**Background**

We sell servo drives and matching motors to builders of packaging and handling machines, mostly through our web shop. The range lacks a 750 W AC servo motor. Motors travel singly by parcel. Returns come from shipping knocks, pulled leads and position feedback that doesn't match the drive. It should be a middle-priced product, at 60,000 a year.

**Goals**

- 750 W: 2.4 N m continuous at 3000 rpm, 7.1 N m peak, 4500 rpm at most.
- Position feedback of 10,000 counts a turn. Any motor must run on any of our drives without matching.
- Loads of up to 0.0025 kg m² at no more than 20 times the rotor's inertia.
- 20,000 h of bearing life at 3000 rpm under the full radial load.

**Constraints**

- Drive: three phases, 200 V class, 4 A continuous and 12 A peak. Feedback runs on 5 V and one serial pair.
- Leads end in a 4-way and a 6-way plug, pitch 4.14 mm. A pull or push on a lead must not reach the connections inside.
- Mounting face: 80 mm square, pilot 70 h7 and 3 mm high, four M5 screws on a 90 mm circle, driven from behind with a long key.
- Shaft: 19 h6, 35 mm long, with a 6 x 6 x 22 mm key and an M5 thread 10 mm deep in its end.
- Shaft loads: 392 N radially at mid-length, 147 N axially either way.
- At most 140 mm behind the mounting face, 60 mm from the axis to the outermost cable outlet (loose leads apart), and 2.8 kg.
- Continuous rating in 40 °C air, bolted to an anodised aluminium plate of 250 x 250 x 6 mm. Insulation class 130 (B).
- IP65, except at the shaft's passage and the plugs.
- A boxed drop from 1 m must not disturb the feedback.

# The design

**What the brief fixes**

The drive gives 4 A and the shaft must give 2.4 N m, so the winding needs 0.6 N m per ampere, losses aside. Iron loss and friction take about 0.13 N m at 3000 rpm, so I make it 0.655. At 12 A that gives 7.9 N m before losses. At 4500 rpm (471 rad/s) each phase then generates 0.655 x 471 / 3 = 103 V, or 178 V between lines with warm magnets. On a 200 V drive that leaves 22 V for the winding's own drop, but cold magnets take nearly all of it.

Three things are hard: torque in a short body without a fan, a position disc that stays put through heat and parcel drops, and a body with several joints and two leads to seal.

**Torque in 140 mm**

An induction motor avoids magnets. At the same diameter, without a fan, its rotor gives roughly half the torque per length, so it would need about 96 mm of iron instead of 48. The extra 48 mm would take the body to about 179 mm.

I choose a permanent-magnet motor with twelve teeth and eight poles. The bore is 47.2 mm and the rotor 46.3 mm over its wrap, which leaves a 0.45 mm air gap. At 3000 rpm it runs at 200 Hz. With 168 turns a phase, a tooth carries 68.5 / (4.44 x 200 x 168) = 0.46 mWb. Over 6.6 x 48 mm that is about 1.45 T, which ordinary 0.5 mm M400-50A sheet takes.

**A stator wound in pieces**

A one-piece stator has fewer joints, but a winding needle needs a lane of 2 to 3 mm in each slot. Here neighbouring coils end only about 0.5 mm apart. So I split the ring into twelve T-shaped segments and wind each one in the open: 42 turns of 0.75 mm wire. The sheets are stamped and interlocked in the die, 96 to a stack. A tongue and groove aligns the segments, and laser seams on the back join them.

Each coil sits on two moulded PBT insulators and two creased polyester liners 0.2 mm thick. The liners stand 2.5 mm out of the stack for creepage. A strip of 0.25 mm film parts the phases in each slot. The rear insulators carry moulded-in pins, which solder to a ring-shaped board that joins four coils in series per phase, in star.

A phase holds 22.3 m of wire: 0.88 ohm cold, about 1.21 ohm at 115 °C. The rated 2.4 N m takes (2.4 + 0.13) / 0.655 = 3.86 A, so copper loss is 3 x 3.86² x 1.21 = 54 W. With iron and friction I estimate some 95 W in all.

**Rotor**

Two sintered neodymium rings, 3 mm thick, sit on a laminated core pressed on the C45 shaft. Cogging repeats every 15 degrees, so the rings are turned 7.5 degrees against each other.

A ring without a gap would be stretched by the warm core: 12e-6 x 80 K x 160 GPa is about 150 MPa, and the magnet breaks near 80. A silicone line of 0.15 mm takes up that growth, and a glass wrap goes round the outside. A light rotor would suit fast indexing, but here the inertia ratio rules. Nearly full iron and a 46 mm diameter give about 1.6e-4 kg m².

**Housing**

A die-cast body could take in one end piece. But 1 degree of draft over 90.5 mm changes the wall by 1.6 mm a side, and the wall on the flats is only 2.5 mm. So the frame is extruded 6063, sawn and bored. The flange and rear bracket are shallow A380 die castings, turned where they fit. Wide corner flutes leave 5.5 mm round each M5 screw's axis, enough for an 8.5 mm head and its key. The flange's own M4 heads sink 0.7 mm below the mounting face.

The heated frame shrinks onto the stator with 0.1 mm interference. At 90 °C only 0.04 mm is left, so a 2.5 mm dowel through the wall keys the stator. At peak torque it carries 7.1 / 0.0367 = 193 N, or 39 MPa in shear.

**Bearings that hold the disc still**

The bearings' centres are 87.5 mm apart and the load hangs 26.5 mm ahead of the front one. The front bearing takes 392 x 114 / 87.5 = 511 N, the rear 119 N. A 6004 (9.95 kN) lasts (9950 / 511)³ million turns, about 41,000 h at 3000 rpm. At 42 mm it also passes through the stator's bore, so the rotor goes in from the rear with both bearings on it. The shaft's nominal bending stress stays under 15 MPa.

Two bearings held only by a spring would be simplest. But the rotor weighs about 0.8 kg, and a 75 N wave washer gives way at roughly 10 g, which would drive the disc across its 0.3 mm gap. So the rear 6002 is fixed both ways, by shaft shoulder and circlip on the inner ring, and by seat and screwed retainer on the outer. The front one floats under the washer. Fixing the front one instead would move the disc by 104 mm x 11e-6 x 60 K = 0.07 mm as the motor warms.

**Feedback**

A magnet on the shaft's end with a sensor chip is short and cheap, but a typical error of 0.2 degrees is over five counts. I use a glass disc with 2500 lines, read four times per line. Its hole has 0.1 mm play on the hub, which could also cost five counts, so the tracks are centred optically before the glue sets.

For interchangeable motors, direct current holds the rotor on a pole while the brass hub is turned until the live signal switches, and is then locked. Its neck reaches through the main board for this. Slots in the PPS base allow a last trim of 5 degrees each way. The board's controller, line driver and crystal aren't modelled; they must be 125 °C grades.

**Leads and seals**

O-rings seal both spigots, squeezed from 1.5 to 1.15 mm. Flat nitrile seals under the moulded cover and power cap go from 1 to 0.8 mm, limited by moulded stops. A crimped ferrule on each lead is trapped both ways: in a cage in the power cap, and between cover and lid for the encoder lead. The earth core has a loop, so it is the last to come taut.

**Assembly and service**

1. Segments are wound, closed, welded, wired and varnished, and the frame is shrunk on.
2. The flange goes on, then the power lead is soldered while the rear is open.
3. The rotor comes in with its bracket, followed by the power cap.
4. The encoder is built up and phased. Its lead plugs in with the cover hanging open.

The encoder can be serviced under four cover screws, but must be phased again once its hub has been loosened. The stator can't be replaced alone.

**Check against the brief**

- Peak torque: to be tested. The sum leaves 12 x 0.655 - 0.13 = 7.7 N m at 12 A, before saturation, which must be worked out. With 44 mm of iron it would give 7.2 N m before losses, only 1% above the target, and iron loss and friction can take that.
- Top speed: to be tested, with a cold motor and at the lowest mains voltage. At 4500 rpm warm magnets give 178 V. Neodymium gains about 0.12% per K as it cools, so 80 K colder that becomes about 178 x 1.1 = 196 V, nearly all that a 200 V drive has. Rated current adds 6 V in cold copper, and inductance more, so 2.4 N m there needs field weakening; whether the drive has it is still to be asked. The torque left at that speed is to be tested too.
- Continuous 2.4 N m: to be tested. With stator iron and magnets 48 mm long, 4 A leave 4 x 0.655 - 0.13 = 2.49 N m. At 44 mm they would leave 4 x 0.6 - 0.12 = 2.28 N m, 5% short. I estimate 119 °C at the winding's hottest spot on the stated plate, only 11 K inside class 130, so a heat run must confirm it. A bare or smaller plate may bring 130 to 140 °C and needs derating. There is no temperature sensor, so the drive must guard against overload.
- Inertia ratio: met, 0.0025 / 1.6e-4 = 16, against 20.
- Shaft loads: met by calculation. A notch factor of 3 gives 45 MPa, where C45 bears over 200. With the washer's 75 N, an inward push puts 222 N on the bracket's floor and an outward pull 72 N on the retainer; the 6002 may take some 700 N axially, a quarter of its static rating of 2850 N.
- Bearing life: met for fatigue, 41,000 h under radial load against 20,000. Grease life near 100 °C may be shorter: it must be worked out and the grease specified. With full inward thrust all the time as well, the rear bearing drops to about 16,000 h.
- Counts: met by the disc, 2500 x 4 = 10,000. Serial output and interchange: to be tested on drives, once the controller is designed.
- Mounting face and plugs: met, with pilot 69.98 x 3 mm, holes on 90 mm and pitch 4.14 mm. Shaft: missed. Its 20 mm journal stands out of the face, so 19 h6 is 30 mm long, not 35; the step must move behind the face.
- Size: met, 131 mm of 140 behind the face and 53 mm of 60 to the power cap. Mass: about 2.6 kg of 2.8, to be weighed.
- IP65, lead pull and drop (in a box still to be designed): to be tested. The frame reaches about 100 °C at full rating, hot to touch and near nitrile's long-term limit, so the seals must change to HNBR or FKM. Bare metal that hot burns skin, so the instructions must have the machine builder guard the motor, with room for air, and a hot-surface sign is glued on top of the frame for those who service it.
- Price level: not costed, which must be done before release.

Two trade-offs remain. The shaft's passage has only the bearing's own seal. Cogging will depend on how even the bought magnet rings are.

design.py (build123d, millimetres) builds the pieces and their assembly, and ends with product, the parts list, where each made piece names the folder of its shop programs. Its other words: bodies: what moves as one, the first standing still; joins: how the copies of a body hold; joints: a tree, each at 0 in the pose drawn; cables: drawn only; order: each copy with the way it comes from, and how far; show: about six seconds of the product at work; stands: false if it is held, hung or bolted down; mounted: what a wall, door or bench holds; in_place: wound, tied or threaded where it sits; yearly: how many are made in a year; spec: the ratings, loads, sizes and flows of such a product; drives: what moves each axis; tools: tool points with their payload. Part 1 of 3:

FILE: design.py
"""AC servo motor, 750 W, 2.4 N m at 3000 rpm, 80 mm flange, twelve teeth, eight poles, optical encoder."""
import math

from build123d import *


# Pieces are built about the motor's axis, z, with x toward the lead outlets. A station is a place on
# that axis: 0 at the mounting face, negative toward the cover. Cover and encoder are built with z to the rear.
UP = (Align.CENTER, Align.CENTER, Align.MIN)
DOWN = (Align.CENTER, Align.CENTER, Align.MAX)
PITCH = {2.5: 0.45, 3: 0.5, 4: 0.7, 5: 0.8}
CLEARANCE = {2.5: 2.9, 3: 3.4, 4: 4.5}
LEAD_IN, DRILL_POINT = 0.5, 118

# Outline of frame, bracket and cover
SIDE = 80
FLANK = 26  # from the middle of a side to the flute
LOBE_R = 4
FLUTE_R = 6.5
LOBE_SCREW = (35.5, 22)  # a screw in each lobe: M4 for flange and bracket, M2.5 for the cover
DOWEL_AT, DOWEL_D, DOWEL_L = (-37.5, 15), 2.5, 6  # clocks flange and bracket
DOWEL_IN, DOWEL_DRILL_D, DOWEL_TIGHT = 4, 2.3, 0.02  # pressed into the frame
DOWEL_OUT, DOWEL_PLAY = 2.5, 0.1  # its holes in flange and bracket

# Flange: the usual 80 mm servo face, pilot 70 h7, four holes for M5 on a circle of 90
EAR_T, EAR_R = 8, 5
FLANGE_T = 9.5
PILOT_D, PILOT_H = 69.98, 3
HOLE_CIRCLE, HOLE_D = 90, 6
EDGE_BREAK = 0.4  # round the mounting face and its holes
NOTCH_W, NOTCH_DEPTH = 8.4, 4.7
SHAFT_PASSAGE_D = 21
FRONT_SEAT_D, FRONT_SEAT_FLOOR = 42.02, -1  # G6: bearing 6004 floats in it
FRONT_BOSS_R, FRONT_BOSS_END = 24.2, -16
FLANGE_POCKET_R, FLANGE_POCKET_FLOOR = 34.2, -1.5
FLANGE_RIBS, FLANGE_RIB_END = 8, -11
FLANGE_CORE_D, FLANGE_CORE_FLOOR = 4.4, -2.5  # cores out the four plain lobes

# Die castings
STOCK = 0.5
DRAFT_OUT, DRAFT_IN = 1.5, 3
RIB_T = 3
CAST_R = 1

# Frame
FRAME_L = 90.5
FRAME_REAR = -FLANGE_T - FRAME_L
STATOR_D = 75  # H6: shrink seat, and the bracket's spigot
FRONT_BORE_D = 74  # the flange's spigot; its step stops the stator
STATOR_PIN_AT, STATOR_PIN_L = -72.3, 4  # a dowel through the wall, under the power seal, keys the stator
BODY_SCREW_L, BODY_THREAD_L, BODY_DRILL_L = 16, 14, 17
COVER_SCREW_RELIEF = 4
WINDOW_AT, WINDOW_L, WINDOW_W, WINDOW_R = -89.5, 10, 15, 3  # for the phase cores
EARTH_AT, EARTH_SCREW_L = (-93, -11.3), 6  # station and side; the lug's seat is left bare in anodising
EARTH_WASHER = (5.6, 3.1, 1)  # DIN 7980, pressed flat
HEAT_SIGN = (25, 0.2)  # width and thickness; glued on the frame's top, over the stator

# Spigots and their O-rings
SPIGOT_L, SPIGOT_PLAY = 5, 0.04
ORING_CORD, GROOVE_W, GROOVE_DEPTH, GROOVE_AT = 1.5, 2, 1.15, 2.5

# Rear bracket
BRACKET_T = 4
BRACKET_REAR = FRAME_REAR - BRACKET_T
REAR_SEAT_D, REAR_WALL = 32.01, 3  # H6 for bearing 6002
REAR_PASSAGE_D = 27  # clears the inner ring and centres the encoder base
REAR_BOSS_R, LUG_R = 19, 3.7
BRACKET_POCKET_R = 34.4
BASE_BOSS_H = 4

# Bearings: bore, outside, width, inner ring's outside
FRONT_BEARING = (20, 42, 12, 27)  # passes the stator's bore with 2.6 a side; 41,000 h under 392 N at 3000 rpm
REAR_BEARING = (15, 32, 9, 20.4)
WAVE_OD, WAVE_ID, WAVE_T, WAVE_H = 41.6, 35, 0.5, 2  # 4 free: it presses with 75 N
FRONT_SHOULDER = FRONT_SEAT_FLOOR - WAVE_H - FRONT_BEARING[2]
REAR_SEAT_FLOOR = BRACKET_REAR + REAR_WALL
REAR_SHOULDER = REAR_SEAT_FLOOR + REAR_BEARING[2]
RETAINER_T, RETAINER_RING_D, RETAINER_LUG_R = 3, 39, 4.5
RETAINER_NIP = 0.15  # the bearing stands proud of its boss, so that the retainer clamps the outer ring
REAR_BOSS_H = REAR_SHOULDER - FRAME_REAR - RETAINER_NIP
RETAINER_SCREW_R, RETAINER_SCREW_L, SINK_D = 20, 16, 6.9

# Stator
TEETH, SHEET_T, SHEETS = 12, 0.5, 96
STACK = SHEETS * SHEET_T
STACK_FRONT = -26
STACK_REAR = STACK_FRONT - STACK
SHRINK = 0.1  # on the diameter; 0.04 is left with the frame at 90 C, and the dowel alone bears the peak torque
BORE_D = 47.2
TOOTH_W, TIP_W, TIP_ROOT, YOKE_AT, SLOT_R = 6.6, 8.8, 25.1, 32.8, 0.5
TONGUE_AT, TONGUE_R, TONGUE_PLAY = 35.7, 0.7, 0.02
BACK_GROOVE_AT, SEAM_R = 35.85, 0.4  # floor of the groove for winder and dowel; relief that sinks the weld
DIMPLE_D, DIMPLE_H, DIMPLE_TIGHT = 1.5, 0.25, 0.02  # half-sheared: each sheet's pegs are pressed into the next one's pits
STATOR_DIMPLES = [(26.5, 0), (31, 0)]
PEG_AT, PEG_D, PEG_HOLE_D, PEG_L = 34.2, 1.5, 1.6, 1.5
LINER_T, LINER_R, LINER_LAP = 0.2, 0.35, 2.5  # the liner stands out of the stack at both ends, and laps over the coil at the yoke: the creepage from wire to iron
SEPARATOR_T, SEPARATOR_L, SEPARATOR_R, SEPARATOR_PLAY = 0.25, 64, 2, 0.02  # it parts the phases in each slot, out to the coils' ends
SEPARATOR_FROM, SEPARATOR_TO = 25.1, 33.9
SADDLE_R, SADDLE_WALL, GUIDE_H, INNER_GUIDE_H = 1.2, 1.3, 8.7, 7  # insulator: under the coil, and its two walls
SADDLE_H = LINER_LAP + SADDLE_R
GUIDE_T, GUIDE_W, INNER_GUIDE_T, INNER_GUIDE_W = 1.4, 15.6, 1.25, 10.6
INSULATOR_R, FOOT_T, TIP_PLAY, STAKE_HEAD_D, STAKE_HEAD_H = 35.8, 1.2, 0.05, 2.6, 0.7
WIRE_D = 0.75  # 42 turns a coil, four coils in series a phase, in star: 0.655 N m an ampere with warm magnets
COIL_FROM, COIL_TO, COIL_BUILDS = 25.15, YOKE_AT - LINER_T, (2.9, 3.6, 4.3)  # four, five and six deep: nested layers of 9, 8, 9, 8, 6 and 2 turns
TERMINAL_AT, TERMINAL_D, TERMINAL_L, TERMINAL_IN, TERMINAL_POINT = (PEG_AT, 3.6), 1, 8, 3, 0.35
TERMINAL_BOSS_D, TERMINAL_BOSS_H = 2.6, 6.5
RING_BOARD_OD, RING_BOARD_ID, BOARD_T, STUD_HOLE_D = 73, 48.6, 1.6, 1.7
PHASE_PAD_R, PHASE_HOLE_D, TERMINAL_HOLE_D = 31.8, 1.4, 1.3
TOOTH_ANGLES = [k * 360 / TEETH for k in range(TEETH)]  # U, V, W, U, ...
SLOT_ANGLES = [a - 180 / TEETH for a in TOOTH_ANGLES]
PHASE_PAD_ANGLES = SLOT_ANGLES[:3]

# Rotor
POLES, MAGNET_OD, MAGNET_ID, MAGNET_NOTCH = 8, 46, 40, (2, 0.8)
MAGNET_SKEW = 180 / math.lcm(TEETH, POLES)  # half a period of the cogging, which the two rings then cancel
GLUE_LINE = 0.15  # silicone in stripes, cured at 120 C: the warm core doesn't stretch the brittle rings
CORE_D, CORE_BORE = MAGNET_ID - 2 * GLUE_LINE, 22
CORE_HOLES, CORE_HOLE_D, CORE_HOLE_R, CORE_DIMPLES = 8, 4.5, 15.5, 4
WRAP_T = 0.15  # leaves an air gap of 0.45

# Shaft: end 19 h6 x 35, keyway for DIN 6885 6 x 6, end thread M5
SHAFT_D, SHAFT_END, SHAFT_STEP = 18.99, 35, 4
KEY_W, KEY_L, KEYWAY_L, KEYWAY_FLOOR, KEY_TIGHT = 6, 22, 25, 6, 0.02
END_THREAD_L, END_DRILL_L = 11, 15
JOURNAL_FIT = 0.01  # k6
COLLAR_D, KNURL_D, NECK_D = 25, 22.06, 19
RELIEF_W, RELIEF_DEPTH = 1.3, 0.25  # run-outs for the grinding wheel, and at the stator's stop in the frame
CLIP_GROOVE_D, CLIP_GROOVE_W, CLIP_T = 14.3, 1.1, 1  # DIN 471 15 x 1
JOURNAL_END, TAIL_D, TAIL_END = -103.5, 7.98, -112
TAIL_THREAD_L, TAIL_DRILL_L = 8, 11

# Encoder, heights from the bracket's rear face
BASE_D, BASE_T, BASE_HOLE_D, BASE_SPIGOT_H = 52, 2, 24, 1.5
BASE_SCREW_R, BASE_SCREW_L, BASE_EAR_W, PHASING = 29.5, 8, 8, 5  # slots of 5 degrees each way, for the last trim
POST_R, POST_D, POST_ANGLES, POST_SCREW_L = 20.8, 4.8, (30, 150, 270), 9.5
PILOT_HOLE_D, SMALL_HOLE_D = 1.75, 2.4  # for thread-forming screws 2.2
TRACK_R = 14.5  # 2500 lines, index and three pole tracks
DETECTOR_AT, DETECTOR_T, DETECTOR_W, DETECTOR_FROM, DETECTOR_TO = 6, 1, 18, 10.8, 32
DETECTOR_SCREW, DETECTOR_SCREW_L = (6.2, 19.8), 6.5
DATUM_X, DATUM_D, DATUM_PLAY, DATUM_POST_D = 6.8, 1.5, 0.02, 2.8  # a pin on each side of the slit locates its board
CHIP_W, CHIP_H, SLIT_T, DISC_GAP = 5, 0.9, 0.4, 0.3
DISC_AT = DETECTOR_AT + DETECTOR_T + CHIP_H + SLIT_T + DISC_GAP
DISC_D, DISC_HOLE_D, DISC_T = 34, 12.1, 1  # its play lets the tracks be centred on the hub's bore before the glue sets
HUB_FROM, HUB_D, HUB_BORE, HUB_FLANGE_D, HUB_FLANGE_T, HUB_NOSE_D, HUB_TO = 1, 13, 8, 20, 1.6, 12, 10.4
HUB_NECK_D, HUB_NECK_TO, HUB_FLATS, HUB_FLATS_L = 10, 21, 8, 3  # it reaches through the main board, for phasing
HUB_SCREW_L, HUB_SCREW_ROOM_D = 8, 6
SHIM = (6, 3.1, 0.5)  # DIN 988, chosen from 0.1 to 1 thick to set the disc's gap
HUB_FLOOR = BRACKET_REAR - TAIL_END + SHIM[2]
DUST_RING_D, DUST_RING_T, RING_DRAFT, HOLDER_W, HOLDER_FROM = 50, 1.3, 0.7, 7, 12.5
RING_NOTCH_H, RING_NOTCH_PLAY = DETECTOR_AT + DETECTOR_T + 0.6 - BASE_T, 0.3
MAIN_BOARD_AT, MAIN_BOARD_HOLE_D = 16, HUB_NECK_D + 1
LED_D, LED_FLANGE_D, LED_H, LED_LEAD_PITCH, LED_HOLE_D = 3, 3.8, 5.2, 2.54, 0.9
LINK_SOCKETS, LINK_MOUTH, LINK_WAYS, LINK_PITCH = (26.8, 19.6), 4.4, 8, 0.5  # on detector and main board
LEAD_SOCKET_AT, LEAD_SOCKET_MOUTH, LEAD_PLUG_OUT, LEAD_PITCH = 19.5, 2.45, 3, 1.25
LEAD_SOCKET_ANGLE, LEAD_LOOP_R = -60, 32.3  # away from the outlet: the cores are long enough to be plugged in with the cover open

# Cover, heights from the bracket's rear face
GASKET_T, GASKET_GAP = 1, 0.8
GASKET_LIP, GASKET_R = 1, 0.5  # it reaches inside the cover's wall, so that its band is 3 wide or more
COVER_STOP_D, STOP_PLAY = 4.5, 0.3
COVER_INSET, COVER_WALL, MOULD_DRAFT = 0.2, 2.4, 1
SHUT_OFF = 4  # draft at the edge of a window, where the mould's halves shut on each other
ROOM_CORNER_R, ROOM_EDGE_R = 1.7, COVER_WALL / 2
COVER_SHOULDER, COVER_CROWN, CONE_R, CROWN_R, COVER_EDGE_R = 23.3, 27, 37.5, 23, 0.8
CROWN_BLEND_R, WEDGE_EDGE_R = 12, 0.6
COVER_NOTCH_H, COVER_SCREW_D, COVER_SCREW_L = 6.5, 2.5, 30
COVER_BOSS_R, LOBE_CORE_D, LOBE_CORE_AT = 4.2, 5.6, (34.9, 21.4)
WEDGE_W, WEDGE_RIDGE, WEDGE_HEEL, WEDGE_SLOPE = 23, (50.5, 15), 44.3, 33
WEDGE_FOOT_W = WEDGE_W + 0.4
WEDGE_ROOM_W, WEDGE_ROOM_R, WEDGE_SILL = 12.8, 1, 41
LID_H, LID_L, LID_LEAD_AT, LID_SCREW_Y, LID_SCREW_L = 3.5, 14.2, 8.6, 9.2, 9.5
LID_PILOT_L = LID_SCREW_L - LID_H + 1
LID_SEAL_W, LID_SEAL_T, LID_SEAL_GAP, LID_COLLAR_D = 15.4, 1.5, 1.15, 8.4
COLLAR_SQUEEZE, LID_LIP_T, LEAD_PLAY = 0.27, 1, 0.3  # the lid's lip shuts the collar in
FERRULE_D, FERRULE_L, FERRULE_PLAY = 10, 6, 0.2  # crimped on the jacket: the lid stops a pull, its seat in the cover a push
LEAD_WAY_D, LEAD_WAY_L = 8.5, 14  # lets the encoder lead's plug through

# Power cap, built with x along the shaft and z off the frame's side
CAP_FRONT, CAP_REAR, CAP_W, CAP_H, CAP_WALL, CAP_DRAFT = -70.5, -103.5, 35, 13, 2, 5
CAP_BEVEL = (8.5, 9)
CAP_SCREW_AT, CAP_SCREW_Y, CAP_SCREW_L, CAP_RECESS_W, CAP_SEAT_H = -84, 14.3, 10, 6.2, 5
CAP_LEAD_H, CAP_SLOT_W = 5.8, 9
CAP_CORNER_R, CAP_EDGE_R = 2, 0.5
CAP_STOP_D, CAP_ROOM_R, CAP_ROOT_R = 5, CAP_WALL / 2, CAP_WALL / 4
GROMMET_L, GROMMET_W, GROMMET_SQUEEZE = 3, 12, 0.8
NOSE_SQUEEZE = 0.3  # the grommet's nose in the cap's arch
CAP_RIB_AT, CAP_RIB_T = -97.2, 1.6  # presses the seal on the frame, ahead of its joint with the bracket
GROMMET_FROM = CAP_FRONT - CAP_SCREW_AT - CAP_WALL - 1.1
POWER_FERRULE_D, POWER_FERRULE_L = 9, 3  # crimped on the jacket
CAGE_W, CAGE_WALL, CAGE_FOOT = 13, 1.5, 1.3  # hangs from the cap's roof behind the grommet, and stops that ferrule both ways
CAGE_L = POWER_FERRULE_L + FERRULE_PLAY + 2 * CAGE_WALL
CAGE_AT = GROMMET_FROM - GROMMET_L - (CAGE_L + FERRULE_PLAY) / 2
SEAL_OPEN_TO = CAP_RIB_AT + CAP_RIB_T / 2 + 0.2  # the whole rib stands on rubber
BUSH_T, BUSH_L = 0.9, 3.6  # lines the frame's window

# Leads, and plugs of the Mini-Universal Mate-N-Lok series
POWER_LEAD_D, ENCODER_LEAD_D, POWER_CORE_D, SIGNAL_CORE_D = 6.5, 6, 1.8, 1
PLUG_PITCH, PLUG_RIM, PLUG_BODY_L, PLUG_L, SILO_W, PIN_FROM = 4.14, 1.5, 14, 23.7, 3.7, 4
LUG_T, LUG_L, LUG_BARREL_D = 0.7, 8.5, 2.8


def polar(r, degrees):
    return r * math.cos(math.radians(degrees)), r * math.sin(math.radians(degrees))


def slope(degrees):
    return math.tan(math.radians(degrees))


def pinwheel(x, y):
    """A place, and the three that quarter turns bring it to."""
    return [(x, y), (-y, x), (-x, -y), (y, -x)]


LOBES_A = pinwheel(*LOBE_SCREW)  # seen from the shaft: cover screws; from the rear: body screws
LOBES_B = pinwheel(LOBE_SCREW[0], -LOBE_SCREW[1])  # from the shaft: body screws; from the rear: cover screws
MOUNTING_HOLES = pinwheel(*polar(HOLE_CIRCLE / 2, 45))
RETAINER_SCREWS = [polar(RETAINER_SCREW_R, a) for a in (90, 210, 330)]
BASE_SCREWS = [(BASE_SCREW_R, 0), (-BASE_SCREW_R, 0)]
POSTS = [polar(POST_R, a) for a in POST_ANGLES]
DETECTOR_SCREWS = [(side * DETECTOR_SCREW[0], DETECTOR_SCREW[1]) for side in (1, -1)]
DATUMS = [(DATUM_X, TRACK_R), (-DATUM_X, TRACK_R)]
TERMINALS = [TERMINAL_AT, (TERMINAL_AT[0], -TERMINAL_AT[1])]
ROTOR_DIMPLES = [polar(CORE_HOLE_R, 360 * k / CORE_DIMPLES + 180 / CORE_HOLES) for k in range(CORE_DIMPLES)]
CAP_SCREWS = [(0, CAP_SCREW_Y), (0, -CAP_SCREW_Y)]
LID_SCREWS = [(0, LID_SCREW_Y), (0, -LID_SCREW_Y)]
# The wedge's sloping seat: z is square to it, x runs down it, the origin is where the lead passes.
LID_NORMAL = Vector(math.cos(math.radians(WEDGE_SLOPE)), 0, -math.sin(math.radians(WEDGE_SLOPE)))
LID_DOWN = Vector(LID_NORMAL.Z, 0, -LID_NORMAL.X)
LID_SEAT = Plane(Vector(WEDGE_RIDGE[0], 0, WEDGE_RIDGE[1]) + LID_DOWN * (LID_L - LID_LEAD_AT) - LID_NORMAL * LID_H, x_dir=LID_DOWN, z_dir=LID_NORMAL)
ROOF_SLOPE = math.degrees(math.atan2(WEDGE_RIDGE[0] - WEDGE_HEEL, COVER_CROWN - WEDGE_RIDGE[1]))
LID_TOP = LID_LEAD_AT - LID_L - LID_H / slope(WEDGE_SLOPE + ROOF_SLOPE)  # where the roof meets the seat


def section(*points):
    """A closed section in the plane through the axis, from (radius, height) points."""
    with BuildSketch(Plane.XZ) as sketch:
        Polygon(*points, align=None)
    return sketch.sketch


def outline(z=0, inset=0):
    """The fluted square."""
    with BuildSketch(Plane.XY.offset(z)) as sketch:
        Rectangle(SIDE - 2 * inset, SIDE - 2 * inset)
        with GridLocations(SIDE, SIDE, 2, 2):
            RectangleRounded(SIDE - 2 * (FLANK - inset), SIDE - 2 * (FLANK - inset), FLUTE_R + inset, mode=Mode.SUBTRACT)
        fillet([v for v in sketch.vertices() if max(abs(v.X), abs(v.Y)) > SIDE / 2 - inset - 0.01], LOBE_R - inset)
    return sketch.sketch


def spigot_cut(bore, face, way):
    """What the lathe takes off round a spigot that stands on a face: fit, O-ring groove and lead-in."""
    r, floor = (bore - SPIGOT_PLAY) / 2, bore / 2 - GROOVE_DEPTH
    near, far = GROOVE_AT - GROOVE_W / 2, GROOVE_AT + GROOVE_W / 2
    points = [(SIDE, 0), (r, 0), (r, near), (floor, near), (floor, far), (r, far), (r, SPIGOT_L - LEAD_IN), (r - 2 * LEAD_IN, SPIGOT_L + LEAD_IN), (SIDE, SPIGOT_L + LEAD_IN)]
    return section(*[(x, face + way * z) for x, z in points])


# ---------------------------------------------------------------- housing

def flange_casting():
    spigot_end, boss_end = -FLANGE_T - SPIGOT_L, FRONT_BOSS_END
    lean = slope(DRAFT_IN)
    with BuildPart() as casting:
        with BuildSketch(Plane.XY.offset(-EAR_T)):
            RectangleRounded(SIDE, SIDE, EAR_R)
        extrude(amount=EAR_T + STOCK, taper=DRAFT_OUT)
        chamfer(casting.edges().group_by(Axis.Z)[-1], STOCK + EDGE_BREAK)
        extrude(outline(-EAR_T), amount=EAR_T - FLANGE_T - STOCK, taper=DRAFT_IN)
        with Locations((0, 0, STOCK)):
            Cone(PILOT_D / 2 + STOCK + PILOT_H * lean, PILOT_D / 2 + STOCK, PILOT_H, align=UP)
        with Locations((0, 0, spigot_end)):
            Cone(FRONT_BORE_D / 2 + STOCK, FRONT_BORE_D / 2 + STOCK + SPIGOT_L * lean, SPIGOT_L, align=UP)
        # the pocket between spigot and bearing boss, with its ribs
        boss_root = FRONT_BOSS_R + (FLANGE_POCKET_FLOOR - boss_end) * lean
        with Locations((0, 0, boss_end)):
            Cone(FRONT_BOSS_R, FRONT_BOSS_R + (spigot_end - boss_end) * lean, spigot_end - boss_end, align=UP)
        with BuildSketch(Plane.XZ) as pocket:
            Polygon((FRONT_BOSS_R + (spigot_end - boss_end) * lean, spigot_end), (FLANGE_POCKET_R, spigot_end),
                    (FLANGE_POCKET_R - (FLANGE_POCKET_FLOOR - spigot_end) * lean, FLANGE_POCKET_FLOOR), (boss_root, FLANGE_POCKET_FLOOR), align=None)
            fillet(pocket.vertices().group_by(Axis.Y)[-1], CAST_R)
        revolve(axis=Axis.Z, mode=Mode.SUBTRACT)
        with BuildSketch(Plane.XY.offset(FLANGE_POCKET_FLOOR + STOCK)):
            with PolarLocations((FRONT_BOSS_R + FLANGE_POCKET_R) / 2, FLANGE_RIBS):
                Rectangle(FLANGE_POCKET_R - FRONT_BOSS_R + 2, RIB_T)
        extrude(amount=FLANGE_RIB_END - FLANGE_POCKET_FLOOR - STOCK, taper=DRAFT_IN)
        # cored bearing seat, shaft passage and mounting holes
        seat, floor, passage = FRONT_SEAT_D / 2 - STOCK / 2, FRONT_SEAT_FLOOR - STOCK, SHAFT_PASSAGE_D / 2 - STOCK
        revolve(section((0, boss_end), (seat, boss_end), (seat - (floor - boss_end) * slope(2.5), floor), (passage, floor), (passage - 0.4, PILOT_H + STOCK), (0, PILOT_H + STOCK)), axis=Axis.Z, mode=Mode.SUBTRACT)
        with Locations((0, 0, -EAR_T)), Locations(*MOUNTING_HOLES):
            Cone(HOLE_D / 2 - 0.8, HOLE_D / 2 - 0.25, EAR_T + STOCK, align=UP, mode=Mode.SUBTRACT)
        mouth = HOLE_D / 2 + EDGE_BREAK + STOCK  # each pin's shoulder leaves a chamfer that outlasts the facing
        with Locations((0, 0, STOCK)), Locations(*MOUNTING_HOLES):
            Cone(0, mouth, mouth, align=DOWN, mode=Mode.SUBTRACT)
        with Locations((0, 0, -FLANGE_T - STOCK)), Locations(*LOBES_A):
            Cone(FLANGE_CORE_D / 2, FLANGE_CORE_D / 2 - 0.5, FLANGE_T + STOCK + FLANGE_CORE_FLOOR, align=UP, mode=Mode.SUBTRACT)
        # notches for the heads of the flange's screws
        with BuildSketch(Plane.XY.offset(-NOTCH_DEPTH)):
            with PolarLocations(0, 4), Locations((LOBE_SCREW[0] + NOTCH_W / 2, -LOBE_SCREW[1])):
                SlotCenterToCenter(NOTCH_W, NOTCH_W - 0.4)
        extrude(amount=NOTCH_DEPTH + 2 * STOCK, taper=-4.5, mode=Mode.SUBTRACT)
    return casting.part


def make_flange():
    pilot, seat, passage = PILOT_D / 2, FRONT_SEAT_D / 2, SHAFT_PASSAGE_D / 2
    with BuildPart() as flange:
        add(flange_casting())
        revolve(section((SIDE, 0), (pilot, 0), (pilot, PILOT_H - LEAD_IN), (pilot - LEAD_IN, PILOT_H), (0, PILOT_H), (0, PILOT_H + 1), (SIDE, PILOT_H + 1)), axis=Axis.Z, mode=Mode.SUBTRACT)
        revolve(spigot_cut(FRONT_BORE_D, -FLANGE_T, -1), axis=Axis.Z, mode=Mode.SUBTRACT)
        revolve(section((0, FRONT_BOSS_END), (seat + LEAD_IN, FRONT_BOSS_END), (seat, FRONT_BOSS_END + LEAD_IN), (seat, FRONT_SEAT_FLOOR), (passage, FRONT_SEAT_FLOOR),
                        (passage, PILOT_H - EDGE_BREAK), (passage + EDGE_BREAK, PILOT_H), (0, PILOT_H)), axis=Axis.Z, mode=Mode.SUBTRACT)
        with Locations(*[Location((*p, -EAR_T), (180, 0, 0)) for p in MOUNTING_HOLES]):
            CounterSinkHole(HOLE_D / 2, HOLE_D / 2 + EDGE_BREAK, counter_sink_angle=90)
        with Locations(*LOBES_B):
            Hole(CLEARANCE[4] / 2)
        with Locations((*DOWEL_AT, -FLANGE_T)):
            Cylinder((DOWEL_D + DOWEL_PLAY) / 2, DOWEL_OUT, align=UP, mode=Mode.SUBTRACT)
    return flange.part


def frame_side(station, y=0):
    """The frame's outlet side at a station: x along the shaft, z outward."""
    return Plane((SIDE / 2, -y, station + FLANGE_T), x_dir=(0, 0, 1), z_dir=(1, 0, 0))


def make_frame():
    front, rear, step = FRONT_BORE_D / 2, STATOR_D / 2, STACK_FRONT + FLANGE_T
    with BuildPart() as frame:
        extrude(outline(), amount=-FRAME_L)
        revolve(section((0, 0), (front + 0.3, 0), (front, -0.8), (front, step), (rear + RELIEF_DEPTH, step), (rear + RELIEF_DEPTH, step - RELIEF_W),
                        (rear, step - RELIEF_W), (rear, 0.8 - FRAME_L), (rear + 0.3, -FRAME_L), (0, -FRAME_L)), axis=Axis.Z, mode=Mode.SUBTRACT)
        for z, align in ((0, DOWN), (-FRAME_L, UP)):
            with Locations((0, 0, z)):
                with Locations(*LOBES_B):
                    Cylinder(4 / 2, BODY_THREAD_L, align=align, mode=Mode.SUBTRACT)
                    Cylinder((4 - PITCH[4]) / 2, BODY_DRILL_L, align=align, mode=Mode.SUBTRACT)
                with Locations(DOWEL_AT):
                    Cylinder((DOWEL_D - DOWEL_TIGHT) / 2, DOWEL_IN, align=align, mode=Mode.SUBTRACT)
                    Cylinder(DOWEL_DRILL_D / 2, DOWEL_IN + 1, align=align, mode=Mode.SUBTRACT)
        with Locations((0, 0, -FRAME_L)), Locations(*LOBES_A):
            Cylinder(CLEARANCE[COVER_SCREW_D] / 2, COVER_SCREW_RELIEF, align=UP, mode=Mode.SUBTRACT)
        with BuildSketch(frame_side(WINDOW_AT)):
            RectangleRounded(WINDOW_L, WINDOW_W, WINDOW_R)
        extrude(amount=-SIDE / 8, mode=Mode.SUBTRACT)
        with Locations(frame_side(CAP_SCREW_AT, CAP_SCREW_Y), frame_side(CAP_SCREW_AT, -CAP_SCREW_Y), frame_side(*EARTH_AT)):
            Cylinder(3 / 2, SIDE / 8, align=DOWN, mode=Mode.SUBTRACT)
        with Locations(frame_side(STATOR_PIN_AT)):
            Cylinder((DOWEL_D - DOWEL_TIGHT) / 2, SIDE / 8, align=DOWN, mode=Mode.SUBTRACT)
    return frame.part


def bracket_casting():
    boss_end, lean = REAR_BOSS_H + STOCK, slope(DRAFT_IN)
    floor = REAR_SEAT_FLOOR - FRAME_REAR
    with BuildPart() as casting:
        extrude(outline(-BRACKET_T - STOCK), amount=BRACKET_T + 2 * STOCK, taper=2)
        Cone(STATOR_D / 2 + STOCK + SPIGOT_L * lean, STATOR_D / 2 + STOCK, SPIGOT_L, align=UP)
        with BuildSketch(Plane.XZ) as pocket:
            Polygon((0, floor), (BRACKET_POCKET_R - 0.5, floor), (BRACKET_POCKET_R, SPIGOT_L), (0, SPIGOT_L), align=None)
            fillet(pocket.vertices().group_by(Axis.Y)[0].sort_by(Axis.X)[-1], CAST_R)
        revolve(axis=Axis.Z, mode=Mode.SUBTRACT)
        with Locations((0, 0, floor)):
            Cone(REAR_BOSS_R + boss_end * lean, REAR_BOSS_R, boss_end - floor, align=UP)
            with Locations(*RETAINER_SCREWS):
                Cone(LUG_R + boss_end * lean, LUG_R, boss_end - floor, align=UP)
            with Locations(*BASE_SCREWS):
                Cone(LUG_R, LUG_R - 0.4, BASE_BOSS_H - floor, align=UP)
        with BuildSketch(Plane.XY.offset(floor - STOCK)):
            with PolarLocations((REAR_BOSS_R + BRACKET_POCKET_R) / 2, 6):
                Rectangle(BRACKET_POCKET_R - REAR_BOSS_R + 2, RIB_T)
        extrude(amount=BASE_BOSS_H - floor - STOCK, taper=5)
        seat, passage = REAR_SEAT_D / 2 - STOCK / 2, REAR_PASSAGE_D / 2 - STOCK
        revolve(section((0, boss_end), (seat, boss_end), (seat - 0.55, floor + STOCK), (passage, floor + STOCK), (passage - 0.4, -BRACKET_T - STOCK), (0, -BRACKET_T - STOCK)), axis=Axis.Z, mode=Mode.SUBTRACT)
    return casting.part


def make_rear_bracket():
    boss_end, floor, seat, passage = REAR_BOSS_H, REAR_SEAT_FLOOR - FRAME_REAR, REAR_SEAT_D / 2, REAR_PASSAGE_D / 2
    with BuildPart() as bracket:
        add(bracket_casting())
        split(bisect_by=Plane.XY.offset(-BRACKET_T))
        split(bisect_by=Plane.XY.offset(boss_end), keep=Keep.BOTTOM)
        revolve(spigot_cut(STATOR_D, 0, 1), axis=Axis.Z, mode=Mode.SUBTRACT)
        revolve(section((0, boss_end), (seat + LEAD_IN, boss_end), (seat, boss_end - LEAD_IN), (seat, floor), (passage, floor), (passage, LEAD_IN - BRACKET_T), (passage + LEAD_IN, -BRACKET_T), (0, -BRACKET_T)), axis=Axis.Z, mode=Mode.SUBTRACT)
        with Locations(*LOBES_B):
            Hole(CLEARANCE[4] / 2)
        with Locations(*LOBES_A):
            Hole(COVER_SCREW_D / 2)
        with Locations(*BASE_SCREWS):
            Hole(3 / 2)
        with Locations(*[Location((x, y, -BRACKET_T), (180, 0, 0)) for x, y in RETAINER_SCREWS]):
            CounterSinkHole(CLEARANCE[3] / 2, SINK_D / 2, counter_sink_angle=90)
        with Locations(DOWEL_AT):
            Cylinder((DOWEL_D + DOWEL_PLAY) / 2, DOWEL_OUT, align=DOWN, mode=Mode.SUBTRACT)
    return bracket.part


def retainer_outline():
    with BuildSketch() as sketch:
        Circle(RETAINER_RING_D / 2)
        with Locations(*RETAINER_SCREWS):
            Circle(RETAINER_LUG_R)
        fillet([v for v in sketch.vertices() if abs(math.hypot(v.X, v.Y) - RETAINER_RING_D / 2) < 0.01 and abs(v.Y) > 0.01], RETAINER_T)
    return sketch.sketch


def make_bearing_retainer():
    with BuildPart() as retainer:
        extrude(retainer_outline(), amount=RETAINER_T)
        Hole(REAR_PASSAGE_D / 2)
        with Locations(*RETAINER_SCREWS):
            Hole(3 / 2)
    return retainer.part


# ---------------------------------------------------------------- stator

def lamination(sketch, dimples, last):
    """A sheet that the die presses onto the one before. The last of a stack is pierced instead, which parts it from the next stack."""
    with BuildPart() as sheet:
        extrude(sketch, amount=SHEET_T)
        with Locations(*dimples):
            Cylinder(DIMPLE_D / 2, SHEET_T if last else DIMPLE_H, align=UP, mode=Mode.SUBTRACT)
            if not last:
                with Locations((0, 0, SHEET_T)):
                    Cylinder((DIMPLE_D + DIMPLE_TIGHT) / 2, DIMPLE_H, align=UP)
    return sheet.part


def segment_outline():
    """One of the twelve T-shaped segments; the tongue on one edge of the yoke lies in the neighbour's groove."""
    half, flare, back = 180 / TEETH, (TIP_W - TOOTH_W) / 2, (STATOR_D + SHRINK) / 2
    with BuildSketch() as sketch:
        side = [(BORE_D / 2 - 2, TIP_W / 2), (TIP_ROOT - flare, TIP_W / 2), (TIP_ROOT, TOOTH_W / 2), (YOKE_AT, TOOTH_W / 2), (YOKE_AT, YOKE_AT * slope(half)), polar(SIDE / 2, half)]
        Polygon(*[(x, -y) for x, y in side], *side[::-1], align=None)
        fillet([v for v in sketch.vertices() if abs(abs(v.Y) - TOOTH_W / 2) < 0.01], SLOT_R)
        Circle(back, mode=Mode.INTERSECT)
        Circle(BORE_D / 2, mode=Mode.SUBTRACT)
        with Locations(polar(TONGUE_AT, half)):
            Circle(TONGUE_R)
        with Locations(polar(TONGUE_AT, -half)):
            Circle(TONGUE_R + TONGUE_PLAY, mode=Mode.SUBTRACT)
        with Locations(polar(back, half), polar(back, -half)):
            Circle(SEAM_R, mode=Mode.SUBTRACT)
        with Locations((BACK_GROOVE_AT, 0)):
            RectangleRounded(STATOR_PIN_L, DOWEL_D + DOWEL_PLAY, SHEET_T / 2, align=(Align.MIN, Align.CENTER), mode=Mode.SUBTRACT)
        with Locations((PEG_AT, 0)):
            Circle(PEG_HOLE_D / 2, mode=Mode.SUBTRACT)
    return sketch.sketch


def make_stator_lamination():
    return lamination(segment_outline(), STATOR_DIMPLES, last=False)


def make_stator_end_lamination():
    return lamination(segment_outline(), STATOR_DIMPLES, last=True)


def liner_corners():
    """The liner's outside: the leg that shuts the slot, the floor on the tooth, the leg on the yoke, and the lip that lies on the phase separator."""
    half, flap = 180 / TEETH, COIL_FROM - LINER_T
    off = (SEPARATOR_T / 2 + SEPARATOR_PLAY) / math.cos(math.radians(half))
    reach = [flap, YOKE_AT, YOKE_AT - polar(LINER_LAP, half)[0]]
    leg, fold, lip = [(x, x * slope(half) - off) for x in reach]
    return [leg, (flap, TOOTH_W / 2), (YOKE_AT, TOOTH_W / 2), fold, lip]


def creased_film(corners):
    """Film of the liner's length, with its outside along these corners."""
    with BuildPart() as film:
        with BuildSketch():
            with BuildLine():
                FilletPolyline(*corners, radius=LINER_R + LINER_T)
                offset(amount=LINER_T, side=Side.LEFT)
            make_face()
        extrude(amount=STACK / 2 + LINER_LAP, both=True)
    return film.part


def make_slot_liner():
    """A channel of polyester film that takes one side of a coil. Its lip is folded over the coil after winding."""
    return creased_film(liner_corners())


def separator_outline():
    with BuildSketch() as sketch:
        RectangleRounded(SEPARATOR_TO - SEPARATOR_FROM, SEPARATOR_L, SEPARATOR_R)
    return sketch.sketch


def make_phase_separator():
    """A strip of polyester film, slid in between two coils when the ring is closed; its round corners lead it in."""
    with BuildPart() as separator:
        extrude(separator_outline(), amount=SEPARATOR_T)
    return separator.part


def make_front_insulator():
    """Sits on the tooth's end: a saddle under the coil between two guide walls, which hold the liners' ends.
    A peg in the yoke and two lugs astride the tooth's tip locate it."""
    flap = COIL_FROM - LINER_T
    inner, lug = flap - INNER_GUIDE_T / 2, (INNER_GUIDE_W - TIP_W) / 2 - TIP_PLAY
    with BuildPart() as insulator:
        with BuildSketch(Plane.YZ.offset(inner)) as saddle:
            Rectangle(TOOTH_W, SADDLE_H, align=(Align.CENTER, Align.MIN))
            fillet(saddle.vertices().group_by(Axis.Y)[-1], SADDLE_R)
        extrude(amount=YOKE_AT + GUIDE_T / 2 - inner)
        with BuildSketch():
            with Locations((YOKE_AT, 0)):
                Rectangle(SIDE / 8, GUIDE_W + 0.4, align=(Align.MIN, Align.CENTER))
            Circle(INSULATOR_R, mode=Mode.INTERSECT)
        extrude(amount=FOOT_T, taper=MOULD_DRAFT)
        with BuildSketch():
            with Locations((YOKE_AT + GUIDE_T / 2, 0)):
                Rectangle(GUIDE_T, GUIDE_W)
        extrude(amount=GUIDE_H, taper=MOULD_DRAFT)
        with Locations((PEG_AT, 0)):
            Cone(STAKE_HEAD_D / 2 - 0.05, STAKE_HEAD_D / 2 - 0.2, GUIDE_H, align=UP)
            Cone(PEG_D / 2 - 0.1, PEG_D / 2, PEG_L, align=DOWN)
        with BuildSketch():
            with Locations((inner, 0)):
                Rectangle(INNER_GUIDE_T, INNER_GUIDE_W)
        extrude(amount=INNER_GUIDE_H, taper=MOULD_DRAFT)
        with BuildSketch():
            with Locations((inner, 0)), GridLocations(0, INNER_GUIDE_W - lug, 1, 2):
                Rectangle(INNER_GUIDE_T, lug)
        extrude(amount=-PEG_L, taper=MOULD_DRAFT)
        add(saddle_hollow(), mode=Mode.SUBTRACT)
    return insulator.part


def saddle_hollow():
    with BuildPart() as hollow:
        with BuildSketch():
            with Locations((COIL_FROM, 0)):
                RectangleRounded(COIL_TO - COIL_FROM, TOOTH_W - 2 * SADDLE_WALL, 0.5, align=(Align.MIN, Align.CENTER))
        extrude(amount=SADDLE_H - SADDLE_WALL, taper=MOULD_DRAFT)
    return hollow.part


def terminal_insulator():
    """The same, with a boss moulded round each terminal pin, and a slot in the wall through which the wire reaches it."""
    with BuildPart() as insulator:
        add(make_front_insulator())
        with BuildSketch(Plane.XY.offset(TERMINAL_BOSS_H)):
            with Locations(*TERMINALS):
                Rectangle(4 * GUIDE_T, TERMINAL_BOSS_D)
        extrude(amount=GUIDE_H, taper=-MOULD_DRAFT, mode=Mode.SUBTRACT)
        with Locations(*TERMINALS):
            Cone(TERMINAL_BOSS_D / 2 + 0.07, TERMINAL_BOSS_D / 2 - 0.03, TERMINAL_BOSS_H, align=UP)
            with Locations((0, 0, TERMINAL_BOSS_H - TERMINAL_IN)):
                add(make_terminal_pin(), mode=Mode.SUBTRACT)
    return insulator.part


def make_rear_insulator():
    """Its stud is heat-staked over the connection board."""
    with BuildPart() as insulator:
        add(terminal_insulator())
        with Locations((PEG_AT, 0, GUIDE_H)):
            Cylinder(PEG_D / 2, BOARD_T, align=UP)
            with Locations((0, 0, BOARD_T)):
                Cone(STAKE_HEAD_D / 2, PEG_D / 2, STAKE_HEAD_H, align=UP)
    return insulator.part


def make_coil():
    """Wound in layers that step out with the slot; each end is wrapped twice round its terminal pin."""
    width, length, step = TOOTH_W + 2 * LINER_T, STACK + 2 * SADDLE_H, (COIL_TO - COIL_FROM) / len(COIL_BUILDS)
    with BuildPart() as coil:
        for k, build in enumerate(COIL_BUILDS):
            with BuildSketch(Plane.YZ.offset(COIL_FROM + k * step)):
                RectangleRounded(width + 2 * build, length + 2 * build, build + SADDLE_R)
                RectangleRounded(width, length, SADDLE_R, mode=Mode.SUBTRACT)
            extrude(amount=step)
        ends = coil.faces().filter_by(Plane.YZ).sort_by(Axis.X)
        fillet([e for face in (ends[0], ends[-1]) for e in face.inner_wires()[0].edges()], WIRE_D / 2)
        with Locations((0, 0, STACK / 2 + TERMINAL_BOSS_H)), Locations(*TERMINALS):
            Cylinder(TERMINAL_D / 2 + WIRE_D, 2 * WIRE_D, align=UP)
            with Locations(Location((0, 0, 0.6 * WIRE_D), (0, -90, 0))):
                Cylinder(WIRE_D / 2, TERMINAL_AT[0] - COIL_TO + WIRE_D, align=UP)
            Cylinder(TERMINAL_D / 2, 2 * WIRE_D, align=UP, mode=Mode.SUBTRACT)
    return coil.part


def make_connection_board():
    with BuildPart() as board:
        with BuildSketch():
            Circle(RING_BOARD_OD / 2)
            Circle(RING_BOARD_ID / 2, mode=Mode.SUBTRACT)
            with PolarLocations(0, TEETH, TOOTH_ANGLES[0]):
                with Locations((PEG_AT, 0)):
                    Circle(STUD_HOLE_D / 2, mode=Mode.SUBTRACT)
                with Locations(*TERMINALS):
                    Circle(TERMINAL_HOLE_D / 2, mode=Mode.SUBTRACT)
            with Locations(*[polar(PHASE_PAD_R, a) for a in PHASE_PAD_ANGLES]):
                Circle(PHASE_HOLE_D / 2, mode=Mode.SUBTRACT)
        extrude(amount=BOARD_T)
    return board.part


# ---------------------------------------------------------------- rotor

def make_shaft():
    end, front, rear, c = SHAFT_D / 2, (FRONT_BEARING[0] + JOURNAL_FIT) / 2, (REAR_BEARING[0] + JOURNAL_FIT) / 2, LEAD_IN
    clip = REAR_SEAT_FLOOR - CLIP_GROOVE_W
    with BuildPart() as shaft:
        revolve(section(
            (0, SHAFT_END), (end - c, SHAFT_END), (end, SHAFT_END - c), (end, SHAFT_STEP + 1), (front, SHAFT_STEP),
            (front, FRONT_SHOULDER + RELIEF_W), (front - RELIEF_DEPTH, FRONT_SHOULDER + RELIEF_W), (front - RELIEF_DEPTH, FRONT_SHOULDER),
            (COLLAR_D / 2, FRONT_SHOULDER), (COLLAR_D / 2, STACK_FRONT), (KNURL_D / 2, STACK_FRONT), (KNURL_D / 2, STACK_REAR - c), (KNURL_D / 2 - c, STACK_REAR - 3 * c),
            (NECK_D / 2, STACK_REAR - 3 * c), (NECK_D / 2, REAR_SHOULDER), (rear - RELIEF_DEPTH, REAR_SHOULDER), (rear - RELIEF_DEPTH, REAR_SHOULDER - RELIEF_W), (rear, REAR_SHOULDER - RELIEF_W),
            (rear, REAR_SEAT_FLOOR), (CLIP_GROOVE_D / 2, REAR_SEAT_FLOOR), (CLIP_GROOVE_D / 2, clip), (rear, clip), (rear, JOURNAL_END + 0.3), (rear - 0.3, JOURNAL_END),
            (TAIL_D / 2, JOURNAL_END), (TAIL_D / 2, TAIL_END + c), (TAIL_D / 2 - c, TAIL_END), (0, TAIL_END)), axis=Axis.Z)
        # tapped ends, whose countersinks are the centres for grinding
        for d, thread, drill, z, turn in ((5, END_THREAD_L, END_DRILL_L, SHAFT_END, 0), (3, TAIL_THREAD_L, TAIL_DRILL_L, TAIL_END, 180)):
            with Locations(Location((0, 0, z), (turn, 0, 0))):
                CounterSinkHole(d / 2, d / 2 + 0.5, thread, 60)
                Cylinder((d - PITCH[d]) / 2, drill, align=DOWN, mode=Mode.SUBTRACT)
        with BuildSketch(Plane((0, KEYWAY_FLOOR, SHAFT_END), x_dir=(0, 0, 1), z_dir=(0, 1, 0))):
            SlotOverall(2 * KEYWAY_L, KEY_W - KEY_TIGHT)
        extrude(amount=KEY_W, mode=Mode.SUBTRACT)
    return shaft.part


def core_outline():
    with BuildSketch() as sketch:
        Circle(CORE_D / 2)
        Circle(CORE_BORE / 2, mode=Mode.SUBTRACT)
        with PolarLocations(CORE_HOLE_R, CORE_HOLES):
            Circle(CORE_HOLE_D / 2, mode=Mode.SUBTRACT)
    return sketch.sketch


def make_rotor_lamination():
    return lamination(core_outline(), ROTOR_DIMPLES, last=False)


def make_rotor_end_lamination():
    return lamination(core_outline(), ROTOR_DIMPLES, last=True)


def make_magnet_ring():
    """The notch in its outer end marks a north pole. The gluing jig centres the ring on the journals, and clocks the notch to the keyway."""
    with BuildPart() as ring:
        add(make_ring(MAGNET_OD, MAGNET_ID, STACK / 2))
        with Locations((0, 0, STACK / 2)):
            Box(MAGNET_OD, *MAGNET_NOTCH, align=(Align.MIN, Align.CENTER, Align.MAX), mode=Mode.SUBTRACT)
    return ring.part


def make_ring(outside, inside, length):
    """Magnet wrap, code disc, shim, washer or ferrule."""
    with BuildPart() as ring:
        Cylinder(outside / 2, length, align=UP)
        Hole(inside / 2)
    return ring.part


# ---------------------------------------------------------------- encoder

def make_encoder_hub():
    """A spanner on the flats of its neck turns it to any angle on the shaft's tail, and holds it while the screw inside is tightened."""
    c, neck, room = 0.3, HUB_NECK_D / 2, HUB_SCREW_ROOM_D / 2
    with BuildPart() as hub:
        revolve(section((HUB_BORE / 2 + c, HUB_FROM), (HUB_D / 2 - c, HUB_FROM), (HUB_D / 2, HUB_FROM + c), (HUB_D / 2, DISC_AT - HUB_FLANGE_T), (HUB_FLANGE_D / 2, DISC_AT - HUB_FLANGE_T),
                        (HUB_FLANGE_D / 2, DISC_AT), (HUB_NOSE_D / 2, DISC_AT), (HUB_NOSE_D / 2, HUB_TO - c), (HUB_NOSE_D / 2 - c, HUB_TO), (neck, HUB_TO),
                        (neck, HUB_NECK_TO - c), (neck - c, HUB_NECK_TO), (room, HUB_NECK_TO), (room, HUB_TO), (CLEARANCE[3] / 2, HUB_TO),
                        (CLEARANCE[3] / 2, HUB_FLOOR), (HUB_BORE / 2, HUB_FLOOR), (HUB_BORE / 2, HUB_FROM + c)), axis=Axis.Z)
        with Locations((0, 0, HUB_NECK_TO)), GridLocations(0, HUB_FLATS + neck, 1, 2):
            Box(HUB_NECK_D, neck, HUB_FLATS_L, align=DOWN, mode=Mode.SUBTRACT)
    return hub.part

def make_encoder_base():
    """Centred in the bracket; its slots trim the phasing that the hub has set."""
    rib = DUST_RING_D / 2 - DUST_RING_T - 0.1
    with BuildPart() as base:
        with BuildSketch():
            Circle(BASE_D / 2)
            RectangleRounded(2 * BASE_SCREW_R + BASE_EAR_W, BASE_EAR_W + 5, BASE_EAR_W / 2)
            RectangleRounded(DETECTOR_W - 2, DETECTOR_TO, 2, align=(Align.CENTER, Align.MIN))
        extrude(amount=BASE_T)
        Cone(REAR_PASSAGE_D / 2 - 0.12, REAR_PASSAGE_D / 2 - 0.05, BASE_SPIGOT_H, align=DOWN)
        revolve(section((rib - 1.4, BASE_T), (rib, BASE_T), (rib - 0.1, BASE_T + 1), (rib - 0.5, BASE_T + 1.5), (rib - 1.3, BASE_T + 1.5)), axis=Axis.Z)  # centres the dust ring
        with Locations(*POSTS):
            Cone(POST_D / 2 + 0.2, POST_D / 2, MAIN_BOARD_AT, align=UP)
        with Locations(*DETECTOR_SCREWS):
            Cone(POST_D / 2, POST_D / 2 - 0.1, DETECTOR_AT, align=UP)
        with Locations(*DATUMS):
            Cone(DATUM_POST_D / 2 + 0.1, DATUM_POST_D / 2, DETECTOR_AT, align=UP)
            with Locations((0, 0, DETECTOR_AT)):
                Cylinder((DATUM_D - DATUM_PLAY) / 2, DETECTOR_T, align=UP)
                with Locations((0, 0, DETECTOR_T)):
                    Cone((DATUM_D - DATUM_PLAY) / 2, DATUM_D / 2 - 0.3, LEAD_IN, align=UP)
        with BuildSketch():  # ribs under the detector and its socket
            with Locations((0, TRACK_R), (0, DETECTOR_TO - 2)):
                RectangleRounded(DETECTOR_W - 6, 1.6, 0.5)
        extrude(amount=DETECTOR_AT, taper=MOULD_DRAFT)
        with Locations((0, 0, -BASE_SPIGOT_H)):
            Cone(BASE_HOLE_D / 2, BASE_HOLE_D / 2 + 0.1, BASE_SPIGOT_H + BASE_T, align=UP, mode=Mode.SUBTRACT)
        with BuildSketch():
            for angle in (0, 180):
                SlotArc(Edge.make_circle(BASE_SCREW_R, start_angle=angle - PHASING, end_angle=angle + PHASING), CLEARANCE[3])
        extrude(amount=BASE_T, mode=Mode.SUBTRACT)
        with Locations(*POSTS):
            with Locations((0, 0, MAIN_BOARD_AT)):
                Cone(PILOT_HOLE_D / 2 - 0.05, PILOT_HOLE_D / 2 + 0.05, POST_SCREW_L, align=DOWN, mode=Mode.SUBTRACT)
            Cone(1.3, 1.15, MAIN_BOARD_AT - POST_SCREW_L - 1.2, align=UP, mode=Mode.SUBTRACT)
        with Locations(*DETECTOR_SCREWS):
            Hole(PILOT_HOLE_D / 2)
    return base.part


def emitter_holder():
    with BuildPart() as holder:
        with BuildSketch(Plane.XY.offset(MAIN_BOARD_AT - BASE_T)):
            with Locations((0, TRACK_R)):
                Circle(HOLDER_W / 2)
                Rectangle(HOLDER_W, DUST_RING_D / 2 - TRACK_R - 1, align=(Align.CENTER, Align.MIN))
        extrude(amount=HOLDER_FROM - MAIN_BOARD_AT, taper=MOULD_DRAFT)
    return holder.part


def ring_notch():
    """The detector board passes through it, and keeps the ring from turning."""
    with BuildPart() as notch:
        with BuildSketch(Plane.XY.offset(RING_NOTCH_H)):
            with Locations((0, DUST_RING_D / 2)):
                Rectangle(DETECTOR_W + RING_NOTCH_PLAY, DETECTOR_W / 2)
        extrude(amount=-RING_NOTCH_H, taper=-SHUT_OFF)
    return notch.part


def make_dust_ring():
    """Shields the disc, and holds the emitter over the detector."""
    height, outer, holder = MAIN_BOARD_AT - BASE_T, DUST_RING_D / 2, HOLDER_FROM - BASE_T
    lean = height * slope(RING_DRAFT)
    with BuildPart() as ring:
        revolve(section((outer - DUST_RING_T, 0), (outer, 0), (outer - lean, height), (outer - DUST_RING_T - lean, height)), axis=Axis.Z)
        add(emitter_holder())
        with BuildSketch(Plane.XY.offset(holder + 1.4)):
            with Locations((0, TRACK_R + HOLDER_W / 2 - 0.2)):
                RectangleRounded(HOLDER_W - 2.8, outer - TRACK_R - HOLDER_W / 2 - 1.6, 0.6, align=(Align.CENTER, Align.MIN))
        extrude(amount=height - holder, taper=-MOULD_DRAFT, mode=Mode.SUBTRACT)
        with Locations((0, TRACK_R, height)):
            CounterBoreHole(LED_D / 2 + 0.05, LED_FLANGE_D / 2 + 0.1, 1.2)
        add(ring_notch(), mode=Mode.SUBTRACT)
    return ring.part


def make_detector_board():
    with BuildPart() as board:
        with BuildSketch():
            with Locations((0, DETECTOR_FROM)):
                RectangleRounded(DETECTOR_W, DETECTOR_TO - DETECTOR_FROM, 1, align=(Align.CENTER, Align.MIN))
            with Locations(*DETECTOR_SCREWS):
                Circle(SMALL_HOLE_D / 2, mode=Mode.SUBTRACT)
            with Locations(*DATUMS):  # the slit is set to these holes under a microscope, and glued
                Circle(DATUM_D / 2, mode=Mode.SUBTRACT)
        extrude(amount=DETECTOR_T)
    return board.part


def make_encoder_board():
    with BuildPart() as board:
        with BuildSketch():
            Circle(DUST_RING_D / 2)
            Circle(MAIN_BOARD_HOLE_D / 2, mode=Mode.SUBTRACT)
            with Locations(*POSTS):
                Circle(SMALL_HOLE_D / 2, mode=Mode.SUBTRACT)
            with Locations((0, TRACK_R)), GridLocations(LED_LEAD_PITCH, 0, 2, 1):
                Circle(LED_HOLE_D / 2, mode=Mode.SUBTRACT)
        extrude(amount=BOARD_T)
    return board.part


# ---------------------------------------------------------------- cover and outlets

def cover_notches(z, more=0):
    """The room round the heads of the bracket's screws."""
    r = NOTCH_W / 2 + more
    with BuildSketch(Plane.XY.offset(z)) as sketch:
        with PolarLocations(0, 4), Locations((LOBE_SCREW[0] - r, LOBE_SCREW[1] - r)):
            RectangleRounded(SIDE / 4, SIDE / 4, r, align=(Align.MIN, Align.MIN))
    return sketch.sketch


def cover_room(more=0):
    """The inside of the cover's wall at its rim, or that much further in."""
    inset, boss = COVER_INSET + COVER_WALL + more, COVER_BOSS_R + more
    with BuildSketch() as sketch:
        add(outline(0, inset))
        add(cover_notches(0, COVER_WALL - 0.4 + more), mode=Mode.SUBTRACT)
        with PolarLocations(0, 4), Locations((LOBE_SCREW[0] - boss, boss - LOBE_SCREW[1])):
            RectangleRounded(SIDE / 4, SIDE / 4, boss, align=(Align.MIN, Align.MAX), mode=Mode.SUBTRACT)
        at_side = lambda v: max(abs(v.X), abs(v.Y)) > SIDE / 2 - inset - 0.01
        at_flute = lambda v: math.hypot(abs(v.X) - FLANK - FLUTE_R, abs(v.Y) - FLANK - FLUTE_R) < FLUTE_R + inset + 0.01
        fillet([v for v in sketch.vertices() if at_side(v) or at_flute(v)], ROOM_CORNER_R - more)
    return sketch.sketch


def cover_channel():
    """The room under the wedge's back."""
    with BuildPart() as channel:
        with BuildSketch():
            RectangleRounded(SIDE / 2 - COVER_INSET - COVER_WALL, WEDGE_W - 2 * COVER_WALL, ROOM_CORNER_R, align=(Align.MIN, Align.CENTER))
        extrude(amount=COVER_CROWN - COVER_WALL, taper=MOULD_DRAFT)
        fillet(channel.edges().group_by(Axis.Z)[-1], ROOM_EDGE_R)
    return channel.part


def cover_hollow():
    """All that the mould's core forms inside the cover."""
    top, fall = COVER_CROWN - COVER_WALL, (COVER_CROWN - COVER_SHOULDER) / (CONE_R - CROWN_R)
    with BuildPart() as hollow:
        extrude(cover_room(), amount=COVER_CROWN)
        draft(hollow.faces().filter_by(Plane.XY, reverse=True), Plane.XY, MOULD_DRAFT)
        revolve(section((0, 0), (SIDE, 0), (SIDE, top - fall * (SIDE - CROWN_R)), (CROWN_R, top), (0, top)), axis=Axis.Z, mode=Mode.INTERSECT)
        fillet([e for e in hollow.edges() if COVER_NOTCH_H < e.bounding_box().min.Z < top - 1], ROOM_EDGE_R)
        add(cover_channel())
    return hollow.part


def wedge_hollow():
    """The room under the wedge's roof, which is open toward the shaft."""
    roof = WEDGE_HEEL - (COVER_WALL - 0.4) / math.cos(math.radians(ROOF_SLOPE))
    top = COVER_CROWN - COVER_WALL
    with BuildPart() as hollow:
        extrude(section((WEDGE_SILL - 0.3, 0), (roof + COVER_CROWN * slope(ROOF_SLOPE), 0), (roof + COVER_WALL * slope(ROOF_SLOPE), top), (WEDGE_SILL + 0.2, top)), amount=WEDGE_W, both=True)
        with BuildSketch():
            Rectangle(2 * SIDE, WEDGE_ROOM_W + 0.4)
        extrude(amount=COVER_CROWN, taper=MOULD_DRAFT, mode=Mode.INTERSECT)
        fillet([e for e in hollow.edges() if e.center().Z > 1], WEDGE_ROOM_R)
    return hollow.part


def notch_hollows():
    """The notches, each with a pocket in the lobe above it."""
    with BuildPart() as hollows:
        with Locations((0, 0, COVER_NOTCH_H)), Locations(*pinwheel(*LOBE_CORE_AT)):
            Cone(LOBE_CORE_D / 2, LOBE_CORE_D / 2 - 0.3, COVER_SHOULDER - COVER_WALL - COVER_NOTCH_H, align=UP)
        fillet(hollows.edges().group_by(Axis.Z)[-1], ROOM_EDGE_R)
        extrude(cover_notches(GASKET_GAP), amount=COVER_NOTCH_H - GASKET_GAP, taper=SHUT_OFF)
    return hollows.part


def wedge_sides():
    with BuildPart() as sides:
        with BuildSketch():
            Rectangle(2 * SIDE, WEDGE_FOOT_W)
        extrude(amount=COVER_CROWN + 1, taper=MOULD_DRAFT)
    return sides.part


def cover_wedge():
    foot, peak = LID_SEAT.from_local_coords((LID_LEAD_AT, 0, 0)), LID_SEAT.from_local_coords((LID_TOP, 0, 0))
    rim, top = SIDE / 2 - COVER_INSET, COVER_CROWN - 0.05  # its back runs out in the crown's blend
    with BuildPart() as wedge:
        extrude(section((CROWN_R / 2, GASKET_GAP), (rim, GASKET_GAP), (foot.X, foot.Z), (peak.X, peak.Z), (WEDGE_HEEL, top), (CROWN_R / 2, top)), amount=WEDGE_W, both=True)
        add(wedge_sides(), mode=Mode.INTERSECT)
        fillet([e for e in wedge.edges() if e.center().Z > peak.Z + 1 and e.center().X > CROWN_R], WEDGE_EDGE_R)
    return wedge.part


def cover_moulding():
    with BuildPart() as cover:
        extrude(outline(GASKET_GAP, COVER_INSET), amount=COVER_SHOULDER - GASKET_GAP, taper=MOULD_DRAFT)
        fillet(cover.edges().group_by(Axis.Z)[-1], COVER_EDGE_R)
        with BuildSketch(Plane.XZ) as crown:
            Polygon((0, COVER_SHOULDER), (CONE_R, COVER_SHOULDER), (CROWN_R, COVER_CROWN), (0, COVER_CROWN), align=None)
            fillet(crown.vertices().group_by(Axis.Y)[-1].sort_by(Axis.X)[-1], CROWN_BLEND_R)
        revolve(axis=Axis.Z)
        add(cover_wedge())
        with Locations(*LOBES_B):  # these stop the screws at a squeeze of 20% on the gasket
            Cylinder(COVER_STOP_D / 2, GASKET_GAP, align=UP)
        add(cover_hollow(), mode=Mode.SUBTRACT)
        add(wedge_hollow(), mode=Mode.SUBTRACT)
        add(notch_hollows(), mode=Mode.SUBTRACT)
        with Locations(*LOBES_B):
            Cone(CLEARANCE[COVER_SCREW_D] / 2 + 0.15, CLEARANCE[COVER_SCREW_D] / 2 - 0.1, COVER_SHOULDER, align=UP, mode=Mode.SUBTRACT)
    return cover.part
